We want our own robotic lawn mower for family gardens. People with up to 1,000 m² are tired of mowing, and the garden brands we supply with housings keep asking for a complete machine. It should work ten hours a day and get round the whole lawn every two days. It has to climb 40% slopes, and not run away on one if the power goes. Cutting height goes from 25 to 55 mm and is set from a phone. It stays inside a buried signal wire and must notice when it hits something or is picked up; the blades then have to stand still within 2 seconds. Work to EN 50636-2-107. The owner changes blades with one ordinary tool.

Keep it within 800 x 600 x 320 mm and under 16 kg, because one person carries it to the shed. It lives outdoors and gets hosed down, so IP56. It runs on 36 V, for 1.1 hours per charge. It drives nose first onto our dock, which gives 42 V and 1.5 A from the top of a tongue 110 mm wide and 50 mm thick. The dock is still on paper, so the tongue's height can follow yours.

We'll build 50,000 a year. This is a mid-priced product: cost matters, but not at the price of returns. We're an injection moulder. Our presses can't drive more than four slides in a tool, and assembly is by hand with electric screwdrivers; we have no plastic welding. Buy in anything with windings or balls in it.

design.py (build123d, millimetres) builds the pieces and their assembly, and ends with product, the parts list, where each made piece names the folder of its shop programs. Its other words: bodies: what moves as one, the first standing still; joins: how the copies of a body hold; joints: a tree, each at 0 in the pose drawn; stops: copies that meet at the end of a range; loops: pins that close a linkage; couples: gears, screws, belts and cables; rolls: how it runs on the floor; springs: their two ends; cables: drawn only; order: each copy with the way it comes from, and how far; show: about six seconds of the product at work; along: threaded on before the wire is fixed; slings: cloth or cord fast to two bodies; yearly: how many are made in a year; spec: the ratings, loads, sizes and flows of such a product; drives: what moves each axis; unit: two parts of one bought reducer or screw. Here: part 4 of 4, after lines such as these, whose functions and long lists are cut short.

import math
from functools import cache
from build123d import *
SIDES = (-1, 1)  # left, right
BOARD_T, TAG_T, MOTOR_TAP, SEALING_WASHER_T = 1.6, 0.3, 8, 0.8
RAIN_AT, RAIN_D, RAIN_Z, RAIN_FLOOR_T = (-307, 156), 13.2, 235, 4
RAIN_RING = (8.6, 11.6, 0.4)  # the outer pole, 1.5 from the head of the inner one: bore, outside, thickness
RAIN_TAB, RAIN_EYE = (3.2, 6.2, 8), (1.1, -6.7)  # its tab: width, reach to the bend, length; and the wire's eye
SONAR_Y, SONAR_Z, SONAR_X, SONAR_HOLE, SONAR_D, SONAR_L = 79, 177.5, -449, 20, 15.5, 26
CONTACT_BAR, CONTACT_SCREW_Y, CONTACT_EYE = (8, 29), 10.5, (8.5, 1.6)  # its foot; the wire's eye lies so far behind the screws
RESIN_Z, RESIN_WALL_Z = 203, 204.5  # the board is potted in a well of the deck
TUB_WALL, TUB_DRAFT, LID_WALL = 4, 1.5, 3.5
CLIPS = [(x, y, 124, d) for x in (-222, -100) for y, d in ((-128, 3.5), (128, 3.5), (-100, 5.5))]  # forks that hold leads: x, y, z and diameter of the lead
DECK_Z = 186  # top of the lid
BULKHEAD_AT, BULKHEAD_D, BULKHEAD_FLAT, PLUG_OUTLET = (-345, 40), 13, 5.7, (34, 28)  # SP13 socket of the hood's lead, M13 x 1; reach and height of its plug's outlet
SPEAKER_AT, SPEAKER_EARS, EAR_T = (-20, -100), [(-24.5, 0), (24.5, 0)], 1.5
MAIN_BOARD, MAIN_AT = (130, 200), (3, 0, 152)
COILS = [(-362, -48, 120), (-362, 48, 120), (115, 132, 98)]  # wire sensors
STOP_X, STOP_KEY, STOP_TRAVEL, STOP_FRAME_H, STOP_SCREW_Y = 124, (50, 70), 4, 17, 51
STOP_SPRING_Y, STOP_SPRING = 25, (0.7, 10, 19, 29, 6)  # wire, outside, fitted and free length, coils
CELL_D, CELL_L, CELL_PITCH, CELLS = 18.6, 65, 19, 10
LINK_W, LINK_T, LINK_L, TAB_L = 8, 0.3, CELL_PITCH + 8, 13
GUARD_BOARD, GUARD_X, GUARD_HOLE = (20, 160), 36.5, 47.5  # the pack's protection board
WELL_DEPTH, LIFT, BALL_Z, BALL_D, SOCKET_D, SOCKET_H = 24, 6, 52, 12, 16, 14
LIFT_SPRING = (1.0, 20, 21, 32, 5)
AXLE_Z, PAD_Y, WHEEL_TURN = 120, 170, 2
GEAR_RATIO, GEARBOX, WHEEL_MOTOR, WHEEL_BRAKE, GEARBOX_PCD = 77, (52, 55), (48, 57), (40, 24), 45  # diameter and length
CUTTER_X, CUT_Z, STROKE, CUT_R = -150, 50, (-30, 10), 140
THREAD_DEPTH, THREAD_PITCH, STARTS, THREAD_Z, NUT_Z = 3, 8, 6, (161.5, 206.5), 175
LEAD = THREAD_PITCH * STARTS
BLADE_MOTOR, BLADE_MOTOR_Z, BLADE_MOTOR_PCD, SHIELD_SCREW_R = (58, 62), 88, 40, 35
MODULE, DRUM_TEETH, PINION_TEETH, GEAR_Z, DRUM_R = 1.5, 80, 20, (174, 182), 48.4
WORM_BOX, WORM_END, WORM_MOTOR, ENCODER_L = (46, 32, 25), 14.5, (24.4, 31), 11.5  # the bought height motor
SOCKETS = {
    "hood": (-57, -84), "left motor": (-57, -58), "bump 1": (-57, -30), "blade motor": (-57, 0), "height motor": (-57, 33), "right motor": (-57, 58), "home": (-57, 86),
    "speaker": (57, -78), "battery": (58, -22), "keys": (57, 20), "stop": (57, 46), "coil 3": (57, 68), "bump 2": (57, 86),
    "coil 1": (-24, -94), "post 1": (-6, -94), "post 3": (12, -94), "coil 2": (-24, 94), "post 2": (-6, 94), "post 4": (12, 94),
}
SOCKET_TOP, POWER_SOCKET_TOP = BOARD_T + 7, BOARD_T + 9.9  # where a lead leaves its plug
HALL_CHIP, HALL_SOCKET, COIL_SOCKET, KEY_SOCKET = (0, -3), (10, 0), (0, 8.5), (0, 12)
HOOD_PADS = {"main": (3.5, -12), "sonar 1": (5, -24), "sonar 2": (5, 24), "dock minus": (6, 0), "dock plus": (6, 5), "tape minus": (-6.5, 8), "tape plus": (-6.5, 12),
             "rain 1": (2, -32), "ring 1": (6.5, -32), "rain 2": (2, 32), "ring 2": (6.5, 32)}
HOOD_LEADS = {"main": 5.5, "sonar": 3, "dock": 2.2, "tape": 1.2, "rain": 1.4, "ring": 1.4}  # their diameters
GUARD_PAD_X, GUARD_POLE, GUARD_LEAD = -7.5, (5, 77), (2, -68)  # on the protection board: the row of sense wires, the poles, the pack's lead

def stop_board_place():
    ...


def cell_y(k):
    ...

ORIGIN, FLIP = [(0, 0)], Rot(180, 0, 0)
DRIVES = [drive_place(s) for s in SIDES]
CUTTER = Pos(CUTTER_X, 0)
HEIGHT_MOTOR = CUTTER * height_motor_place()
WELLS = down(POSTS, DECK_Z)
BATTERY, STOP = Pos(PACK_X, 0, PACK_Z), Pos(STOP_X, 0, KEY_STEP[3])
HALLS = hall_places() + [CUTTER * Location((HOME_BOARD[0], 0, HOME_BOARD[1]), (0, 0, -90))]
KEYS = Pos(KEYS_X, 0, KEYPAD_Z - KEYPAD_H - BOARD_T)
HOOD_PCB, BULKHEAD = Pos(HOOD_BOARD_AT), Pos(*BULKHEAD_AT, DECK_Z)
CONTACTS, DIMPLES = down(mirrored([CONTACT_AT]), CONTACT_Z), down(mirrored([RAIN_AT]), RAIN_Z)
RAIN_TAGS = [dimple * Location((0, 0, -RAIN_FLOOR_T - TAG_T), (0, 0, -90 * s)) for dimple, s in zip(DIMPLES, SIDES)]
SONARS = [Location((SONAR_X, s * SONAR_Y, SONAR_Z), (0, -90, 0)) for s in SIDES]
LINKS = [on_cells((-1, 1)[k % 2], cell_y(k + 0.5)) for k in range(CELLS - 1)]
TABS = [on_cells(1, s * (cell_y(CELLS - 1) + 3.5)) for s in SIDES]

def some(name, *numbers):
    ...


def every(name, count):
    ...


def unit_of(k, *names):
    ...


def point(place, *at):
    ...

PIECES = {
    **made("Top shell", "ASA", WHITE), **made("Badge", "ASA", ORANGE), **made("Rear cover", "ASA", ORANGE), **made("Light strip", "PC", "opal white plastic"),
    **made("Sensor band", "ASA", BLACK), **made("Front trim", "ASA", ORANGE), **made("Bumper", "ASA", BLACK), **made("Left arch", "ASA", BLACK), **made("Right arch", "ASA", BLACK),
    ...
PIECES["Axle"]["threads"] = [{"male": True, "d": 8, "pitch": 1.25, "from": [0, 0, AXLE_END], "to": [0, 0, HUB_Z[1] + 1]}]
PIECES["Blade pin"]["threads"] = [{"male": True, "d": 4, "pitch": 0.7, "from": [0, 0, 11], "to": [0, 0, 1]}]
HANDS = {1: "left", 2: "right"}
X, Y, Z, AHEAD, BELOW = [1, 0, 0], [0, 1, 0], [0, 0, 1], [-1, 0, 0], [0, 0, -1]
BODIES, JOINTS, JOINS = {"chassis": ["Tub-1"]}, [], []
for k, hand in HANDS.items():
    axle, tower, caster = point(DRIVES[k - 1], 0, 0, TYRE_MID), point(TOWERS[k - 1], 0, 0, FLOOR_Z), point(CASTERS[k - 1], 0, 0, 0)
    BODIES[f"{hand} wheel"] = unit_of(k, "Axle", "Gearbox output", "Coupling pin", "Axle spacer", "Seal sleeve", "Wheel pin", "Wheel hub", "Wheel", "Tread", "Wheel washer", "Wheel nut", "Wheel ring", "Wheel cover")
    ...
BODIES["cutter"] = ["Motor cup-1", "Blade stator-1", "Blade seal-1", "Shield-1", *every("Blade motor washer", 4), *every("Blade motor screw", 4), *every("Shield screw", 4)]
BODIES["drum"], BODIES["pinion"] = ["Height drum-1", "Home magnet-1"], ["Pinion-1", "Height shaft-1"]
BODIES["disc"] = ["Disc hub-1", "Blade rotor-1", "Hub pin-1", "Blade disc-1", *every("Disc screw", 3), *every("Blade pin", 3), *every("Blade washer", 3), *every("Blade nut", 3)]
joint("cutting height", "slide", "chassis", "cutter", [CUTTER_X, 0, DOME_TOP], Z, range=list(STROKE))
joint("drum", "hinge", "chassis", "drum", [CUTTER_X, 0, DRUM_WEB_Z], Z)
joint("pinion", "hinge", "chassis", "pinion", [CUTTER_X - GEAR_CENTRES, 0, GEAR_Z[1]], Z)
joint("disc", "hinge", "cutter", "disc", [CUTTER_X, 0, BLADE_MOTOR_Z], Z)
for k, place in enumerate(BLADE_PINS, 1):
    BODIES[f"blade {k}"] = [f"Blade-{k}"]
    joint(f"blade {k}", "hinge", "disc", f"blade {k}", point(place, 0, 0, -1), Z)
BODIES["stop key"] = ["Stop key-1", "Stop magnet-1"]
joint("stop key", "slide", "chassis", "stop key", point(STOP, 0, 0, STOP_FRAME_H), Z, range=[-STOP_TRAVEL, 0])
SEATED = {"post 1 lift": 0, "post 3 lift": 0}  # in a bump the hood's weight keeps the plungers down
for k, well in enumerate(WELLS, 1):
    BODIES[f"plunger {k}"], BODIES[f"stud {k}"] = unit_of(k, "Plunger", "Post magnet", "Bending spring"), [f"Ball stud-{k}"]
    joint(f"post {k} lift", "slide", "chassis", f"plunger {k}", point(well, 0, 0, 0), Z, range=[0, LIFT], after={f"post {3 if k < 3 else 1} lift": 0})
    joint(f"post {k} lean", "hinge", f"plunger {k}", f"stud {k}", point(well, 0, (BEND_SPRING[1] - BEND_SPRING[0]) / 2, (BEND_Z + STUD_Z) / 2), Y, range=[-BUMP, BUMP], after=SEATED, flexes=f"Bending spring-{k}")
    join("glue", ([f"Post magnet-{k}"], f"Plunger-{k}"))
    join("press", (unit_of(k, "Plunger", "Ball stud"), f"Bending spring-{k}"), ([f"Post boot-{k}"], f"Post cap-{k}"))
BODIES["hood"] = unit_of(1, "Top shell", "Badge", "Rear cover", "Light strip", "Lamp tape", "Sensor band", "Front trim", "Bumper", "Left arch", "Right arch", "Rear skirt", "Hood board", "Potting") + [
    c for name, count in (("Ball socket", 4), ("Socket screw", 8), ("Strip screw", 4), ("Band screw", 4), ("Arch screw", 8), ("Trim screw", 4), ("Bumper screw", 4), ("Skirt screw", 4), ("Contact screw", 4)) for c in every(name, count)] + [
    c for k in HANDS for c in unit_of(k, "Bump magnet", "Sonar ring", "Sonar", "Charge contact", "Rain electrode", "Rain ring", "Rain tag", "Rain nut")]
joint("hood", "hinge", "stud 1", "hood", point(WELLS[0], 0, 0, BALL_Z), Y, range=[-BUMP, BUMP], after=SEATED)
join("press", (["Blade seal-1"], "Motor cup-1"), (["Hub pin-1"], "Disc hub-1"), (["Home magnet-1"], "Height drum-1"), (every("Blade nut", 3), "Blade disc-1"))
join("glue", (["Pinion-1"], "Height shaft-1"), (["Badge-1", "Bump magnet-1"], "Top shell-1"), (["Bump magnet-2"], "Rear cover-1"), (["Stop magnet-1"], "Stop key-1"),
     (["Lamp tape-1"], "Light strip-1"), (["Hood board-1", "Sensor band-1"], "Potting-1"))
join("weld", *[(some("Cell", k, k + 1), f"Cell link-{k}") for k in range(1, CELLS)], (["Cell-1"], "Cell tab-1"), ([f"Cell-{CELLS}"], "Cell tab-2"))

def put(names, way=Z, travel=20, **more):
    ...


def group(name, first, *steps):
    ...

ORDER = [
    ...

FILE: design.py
    group("band", "Sensor band-1", put(every("Sonar ring", 2), X, 10), put(every("Sonar", 2), X, 10), put("Hood board-1"), {"put": ["Potting-1"], "in_place": "poured"},
          put(every("Charge contact", 2), BELOW, 100), put(every("Contact screw", 4), BELOW)),
    group("rear cover", "Rear cover-1", put("Bump magnet-2", BELOW), put(some("Ball socket", 3, 4), BELOW), put(some("Socket screw", 5, 6, 7, 8), BELOW)),
    group("bumper", "Bumper-1", put("Front trim-1", Z, 40), put(every("Trim screw", 4), BELOW)),
    group("strip", "Light strip-1", put("Lamp tape-1", X, 30)),

    group("hood", "Top shell-1", put("Badge-1"), put("Bump magnet-1", BELOW), put(every("Rain ring", 2)), put(every("Rain electrode", 2)), put(every("Rain tag", 2), BELOW), put(every("Rain nut", 2), BELOW),
          put(some("Ball socket", 1, 2), BELOW), put(every("Socket screw", 4), BELOW),
          put("@strip", BELOW, 100), put(every("Strip screw", 4), BELOW), put("@band", BELOW, 100), put(every("Band screw", 4), BELOW), put(["Left arch-1", "Right arch-1"], BELOW, 150), put("@rear cover", Z, 150),
          put(every("Arch screw", 8), BELOW), put("Rear skirt-1", X, 60), put(every("Skirt screw", 4), BELOW), put("@bumper", [-0.15, 0, -1], 110), put(every("Bumper screw", 4), BELOW)),
    put("Hood plug-1"), put("@hood", Z, 240),  # the hood is held over the lid while its lead is plugged in
]


CABLE_BEND = 3.2  # diameters


def lead(d, colour, *corners, riding=0, on="chassis"):
    """A cable that runs straight from corner to corner and is bent round each; so many of them, from the first, ride on another body."""
    points = [Vector(*corner) for corner in corners]
    ways = [(b - a).normalized() for a, b in zip(points, points[1:])]
    marks = [(0, points[0], ways[0])]
    for k, (at, before, after) in enumerate(zip(points[1:], ways, ways[1:]), 1):
        cut = CABLE_BEND * d * math.tan(math.radians(before.get_angle(after) / 2))
        marks += [(k, at - before * cut, before), (k, at + after * cut, after)]
    marks.append((len(ways), points[-1], ways[-1]))
    marks = [a for a, b in zip(marks, marks[1:]) if a is marks[0] or (a[1] - b[1]).length > 0.5] + marks[-1:]
    return {"d": d, "finish": f"{colour} rubber", "through": [[on if k < riding else "chassis", [round(v, 2) for v in at], [round(v, 3) for v in way]] for k, at, way in marks]}


def plug(place, at, d, aside=0.0, top=SOCKET_TOP):
    """The last corner of a lead, and its end in an upright socket of the board at this place."""
    return [point(place, at[0], at[1] + aside, top + rise) for rise in (CABLE_BEND * d + 0.2, 0)]


def socket(name, d, aside=0.0, top=SOCKET_TOP):
    return plug(Pos(MAIN_AT), SOCKETS[name], d, aside, top)


def hood_lead(name, colour, *corners, rise=0):
    """A lead on the hood that comes down through the resin onto its pad."""
    d = HOOD_LEADS[name.split()[0]]
    x, y, z = point(HOOD_PCB, *HOOD_PADS[name], BOARD_T)
    return lead(d, colour, *corners, (x, y, RESIN_Z + CABLE_BEND * d + rise), (x, y, z), riding=len(corners) + 2, on="hood")


def sensor_lead(place, at, name, *way):
    return lead(3.5, "grey", *plug(place, at, 3.5)[::-1], *way, *socket(name, 3.5))


def side(s, *points):
    return [(x, s * y, z) for x, y, z in points]


def sense_wire(k):
    start, pad_at = point(LINKS[k], 0, 3.4 * (1 if k % 2 else -1), LINK_T * (k % 2)), point(BATTERY, GUARD_X + GUARD_PAD_X, cell_y(k + 0.5), BOARD_T / 2)
    return lead(0.8, "white", start, (*pad_at[:2], start[2]), pad_at)


# Supply: the pack gives 36 V and 10 A at most. Its protection board needs no host: it cuts the plus lead, so that pack and main board keep one ground.
# The power key or the dock wakes it; holding the key, or a flat cell, shuts it down to 1 microampere, which is the mower's off state ("battery").
# The dock charges it with 42 V and 1.5 A, from 30 to 80% in 50 minutes, through the two contacts, the hood's lead and a 3 A fuse.
# On the main board, behind a 10 A fuse: 36 V for the bridges and brakes; from step-down converters 12 V 0.1 A for their gates and 5 V 1.5 A for relays, sensors, lights and speaker; and 3.3 V 0.5 A for the controller.
# Wheel motors and blade motor: a three-phase bridge each, which chops at 1.8 A and 2.5 A by itself, with a shunt that tells the controller the current; phases and Hall sensors share one lead ("left motor", "right motor", "blade motor").
# A relay at each shorts the windings whenever its coil is off: the disc stops within 1.5 s.
# The signal that holds a wheel motor's relay also holds its brake open, through two more cores of the motor's lead. Whatever drops the relays closes the brakes, and they hold the mower on a slope of 40%.
# Height motor: an H-bridge, pulsed down to 24 V and limited to 0.3 A; its encoder counts from the drum's home, and shows a stall ("height motor").
# Linear Hall boards go to the controller's converters: lift ("post 1" to "post 4"), bump ("bump 1", "bump 2") and the height drum's home ("home"). On a lift or tilt the controller drops bridges and relays.
# The stop key has two sensors, on the only plug of four pins ("stop"). Each has a window comparator and a latch: a pressed key, a broken core or a wrong magnet cuts all four bridges and drops the relays at once. Only the start key sets them again.
# Wire sensors ("coil 1" to "coil 3") go to the controller's converters; start, home and power keys and status lights on "keys"; speaker on "speaker".
# Lamp tape, ultrasonic sensors, both poles of each rain sensor and the charging contacts are soldered to the potted hood board. Its lead plugs into the lid, and its 5 V have a fuse of their own ("hood").
# The leads of hood, lid and battery have loops, so that each of these comes off far enough for a hand to reach its plugs.
CLIP_Z, MOTOR_LEAD_Z, SENSOR_LEAD_Z = CLIPS[0][2], socket("blade motor", 4, top=POWER_SOCKET_TOP)[0][2], socket("home", 3.5)[0][2]
UNDER_MAIN = Pos(MAIN_AT) * Pos(0, 0, BOARD_T) * FLIP
CABLES = [
    *[lead(4, "black", point(DRIVES[k - 1], 0, 0, -GEARBOX[1] - WHEEL_MOTOR[1] - WHEEL_BRAKE[1]), *side(s, (0, 18, AXLE_Z), (-22, 18, AXLE_Z), (-81, 58, 124), (-81, 58, MOTOR_LEAD_Z)), *socket(f"{HANDS[k]} motor", 4, top=POWER_SOCKET_TOP)) for k, s in zip(HANDS, SIDES)],
    lead(4, "black", point(CUTTER, -14, 8, BLADE_MOTOR_Z + BLADE_MOTOR[1]), (-164, 8, 168), (-148, -28, 177), (-120, -4, 187), (-142, 28, 197), (-172, 4, 205), (-164, -6, 234), (-75, 20, 234), (-74, 18, MOTOR_LEAD_Z),
         *socket("blade motor", 4, top=POWER_SOCKET_TOP), riding=2, on="cutter"),
    lead(3.5, "black", *[point(HEIGHT_MOTOR, WORM_END - WORM_BOX[0] - WORM_MOTOR[1] - ENCODER_L / 2, -y, -WORM_BOX[2] / 2) for y in (WORM_MOTOR[0] / 2, 105)], (-84, 38, 198), (-80, 33, SENSOR_LEAD_Z), *socket("height motor", 3.5)),
    lead(4.5, "black", *[point(BATTERY, GUARD_X + x, y, z) for x, y, z in ((*GUARD_LEAD, 3.1), (-1, -81, 3.1), (0, -90, 0), (0, -118, 0))], (138, -118, 134), (138, 60, 126), (61, 60, 127),
         *plug(UNDER_MAIN, (SOCKETS["battery"][0], -SOCKETS["battery"][1]), 4.5, top=POWER_SOCKET_TOP)),
    *[sense_wire(k) for k in range(CELLS - 1)],
    *[lead(1.6, colour, point(tab, 3 * s, 0, LINK_T), *[point(BATTERY, GUARD_X + x, s * y, z) for x, y, z in ((-7, 92, 0), (0, 88, 7.5), (*GUARD_POLE, 7.5), (*GUARD_POLE, BOARD_T / 2))]) for s, tab, colour in zip(SIDES, TABS, ("black", "red"))],
    *[sensor_lead(Pos(COILS[k - 1]), COIL_SOCKET, f"coil {k}", *side(s, (-310, 78, 140), (-262, 128, CLIP_Z), (-76, 128, CLIP_Z), (-52, 122, SENSOR_LEAD_Z))) for k, s in zip(HANDS, SIDES)],
    sensor_lead(Pos(COILS[2]), COIL_SOCKET, "coil 3", (90, 96, 126), (85, 68, SENSOR_LEAD_Z)),
    *[sensor_lead(HALLS[k - 1], HALL_SOCKET, f"post {k}", *side(s, (-200, 146, 134), (-160, 104, 150), (-110, 146, 140), (-50, 142, 152), (-3, 135, SENSOR_LEAD_Z))) for k, s in zip(HANDS, SIDES)],
    *[sensor_lead(HALLS[k + 1], HALL_SOCKET, f"post {k + 2}", *side(s, (130, 140, 136), (142, 108, 160), (100, 102, SENSOR_LEAD_Z))) for k, s in zip(HANDS, SIDES)],
    sensor_lead(stop_board_place(), HALL_SOCKET, "stop", (146, 28, 190), (120, 64, 168), (84, 46, SENSOR_LEAD_Z)),
    sensor_lead(HALLS[4], HALL_SOCKET, "bump 1", (-205, -62, 214), (-118, -72, 205), (-108, -70, 146), (-80, -30, 146), (-80, -30, SENSOR_LEAD_Z)),
    sensor_lead(HALLS[5], HALL_SOCKET, "bump 2", (144, 44, 148), (108, 56, 144), (102, 86, 150), (86, 86, SENSOR_LEAD_Z)),
    sensor_lead(HALLS[6], HALL_SOCKET, "home", (-92, 58, 209), (-98, 66, 146), (-80, 86, 146), (-80, 86, SENSOR_LEAD_Z)),
    sensor_lead(KEYS * Pos(0, 0, BOARD_T) * FLIP, (KEY_SOCKET[0], -KEY_SOCKET[1]), "keys", (48, -35, 215), (88, -45, 195), (108, 0, 184), (84, 20, SENSOR_LEAD_Z)),
    *[lead(1.2, colour, (*start, DECK_Z - LID_WALL - 4.1), (*start, 171 + s), (-11, -60, 171 + s), (10, -14, 171 + s), (30, -24, 170 + s), (44, -76 + s, 165.6 + s), *socket("speaker", 1.2, 1.25 * s))
      for s, colour in zip(SIDES, ("black", "red")) for start in [(SPEAKER_AT[0] + 12.5, SPEAKER_AT[1] + 1.7 * s)]],
    lead(5.5, "black", point(BULKHEAD, 0, 0, -LID_WALL - 9), (*BULKHEAD_AT, 150), (-268, -100, CLIP_Z), (-90, -100, CLIP_Z), (-90, -96, 178.4), *socket("hood", 5.5)),
    lead(5.5, "black", *[point(HOOD_PCB, *HOOD_PADS["main"], z) for z in (BOARD_T, 19.4)], (-385, -18, 216), (-352, -70, 203), (-290, -54, 199), (-268, 4, 204),
         *[point(BULKHEAD, PLUG_OUTLET[0] + x, 0, PLUG_OUTLET[1]) for x in (34, 0)], riding=3, on="hood"),
    *[hood_lead(f"dock {pole}", colour, point(place, CONTACT_EYE[0], 0, 0), *side(s, (-415.5, 44, 183), (-400, 36, 187)), (-399, 2.5 + 4 * s, 194), (-399, 2.5 + 2.5 * s, 210.2))
      for place, s, pole, colour in zip(CONTACTS, SIDES, ("minus", "plus"), ("black", "red"))],
    *[hood_lead(f"sonar {k}", "grey", point(SONARS[k - 1], 0, 0, -SONAR_L), *side(s, (-412, SONAR_Y, SONAR_Z), (-398, 72, 190), (-398, 50, 212.6))) for k, s in zip(HANDS, SIDES)],
    *[hood_lead(f"tape {pole}", colour, *[(x, HOOD_PADS[f"tape {pole}"][1], z) for x, z in ((-444.3, 198.8), (-441, 198.8), (-436, 207.4))], rise=0.6) for pole, colour in (("minus", "black"), ("plus", "red"))],
    *[hood_lead(f"rain {k}", "grey", point(tag, 10.5, 0, 0), *side(s, (RAIN_AT[0], 130, 230.7), (-372, 72, 222), (-412, 52, 208))) for k, s, tag in zip(HANDS, SIDES, RAIN_TAGS)],
    *[hood_lead(f"ring {k}", "black", point(dimple, RAIN_TAB[1] + 2 * RAIN_RING[2], 0, RAIN_EYE[1]), *side(s, (-294, 156, 228.3), (-296, 132, 228.3), (-372, 68, 219), (-407, 45, 207.6))) for k, s, dimple in zip(HANDS, SIDES, DIMPLES)],
]

product = {
    "name": "Robotic lawn mower",
    "yearly": 50000,
    "pieces": PIECES,
    "bodies": BODIES,
    "joins": JOINS,
    "joints": JOINTS,
    "loops": [{"between": [f"stud {k}", "hood"], "at": point(WELLS[k - 1], 0, 0, BALL_Z), "type": "ball"} for k in (2, 3, 4)],
    "stops": [
        {"joint": "cutting height", "at": STROKE[0], "between": ["Motor cup-1", "Tub-1"]}, {"joint": "cutting height", "at": STROKE[1], "between": ["Motor cup-1", "Gear cover-1"]},
        {"joint": "stop key", "at": 0, "between": ["Stop key-1", "Stop frame-1"]}, {"joint": "stop key", "at": -STOP_TRAVEL, "between": ["Stop key-1", "Lid-1"]},
        *[{"joint": f"post {k} lift", "at": at, "between": [f"Plunger-{k}", other]} for k in range(1, 5) for at, other in ((0, "Lid-1"), (LIFT, f"Post cap-{k}"))],
    ],
    "couples": [
        *[{"follows": f"{hand} rotor", "drive": f"{hand} wheel", "ratio": GEAR_RATIO, "between": unit_of(k, "Wheel rotor", "Gearbox output"), "unit": True} for k, hand in HANDS.items()],
        {"follows": "drum", "drive": "cutting height", "ratio": -360 / LEAD, "between": ["Height drum-1", "Motor cup-1"], "starts": STARTS},
        {"follows": "pinion", "drive": "drum", "ratio": -DRUM_TEETH / PINION_TEETH, "between": ["Pinion-1", "Height drum-1"]},
    ],
    "drives": [
        *[{"joint": f"{hand} wheel", "by": unit_of(k, "Wheel stator", "Wheel rotor"), "rated": 4.5, "peak": 9, "speed": 240, "brake": True} for k, hand in HANDS.items()],
        {"joint": "cutting height", "by": ["Height gearbox-1", "Height shaft-1"], "rated": 90, "peak": 180, "speed": 1.6, "brake": True},  # at 8 rpm; its self-locking worm is the brake
        {"joint": "disc", "by": ["Blade stator-1", "Blade rotor-1"], "rated": 0.2, "peak": 0.3, "speed": 14400},
    ],
    "springs": [
        *[{"copy": f"Lift spring-{k}", "from": [f"plunger {k}", point(well, 0, 0, -LIFT_SPRING[2])], "to": ["chassis", point(well, 0, 0, 0)]} for k, well in enumerate(WELLS, 1)],
        *[{"copy": f"Stop spring-{k}", "from": ["chassis", point(STOP, 0, s * STOP_SPRING_Y, 0)], "to": ["stop key", point(STOP, 0, s * STOP_SPRING_Y, STOP_SPRING[2])]} for k, s in zip(HANDS, SIDES)],
    ],
    # Bellows and boots are rubber sleeves that fold between two bodies, and never come taut
    "slings": [["Bellows-1", "chassis", "cutter"], *[[f"Post boot-{k}", "chassis", f"stud {k}"] for k in range(1, 5)]],
    "rolls": {"along": AHEAD, "wheels": [*[[f"{hand} wheel", f"Tread-{k}"] for k, hand in HANDS.items()], *[[f"{hand} caster", f"Caster hub-{k}", f"Caster cap-{k}"] for k, hand in HANDS.items()]]},
    "cables": CABLES,
    "order": ORDER,
    "show": [
        {"move": {"cutting height": -25, **SEATED}, "seconds": 1.2},
        {"move": {"roll": 400, "disc": 2160}, "seconds": 2.4, "steady": True},
        {"move": {"post 1 lean": 12, "disc": 2520, **SEATED}, "seconds": 0.4},
        {"move": {"post 1 lean": 0, "roll": 250, "left swivel": 180, "right swivel": 180, "disc": 3240, **SEATED}, "seconds": 1.2},
        {"move": {"cutting height": 8, "stop key": -STOP_TRAVEL}, "seconds": 0.8},
        {"move": {"post 1 lift": LIFT, "post 3 lift": LIFT, "stop key": 0}, "seconds": 0.4},
    ],
    "spec": {"size": [705, 525, 290], "grams": 14100, "volts": 36, "run_hours": 1.1, "ip": 56},
}
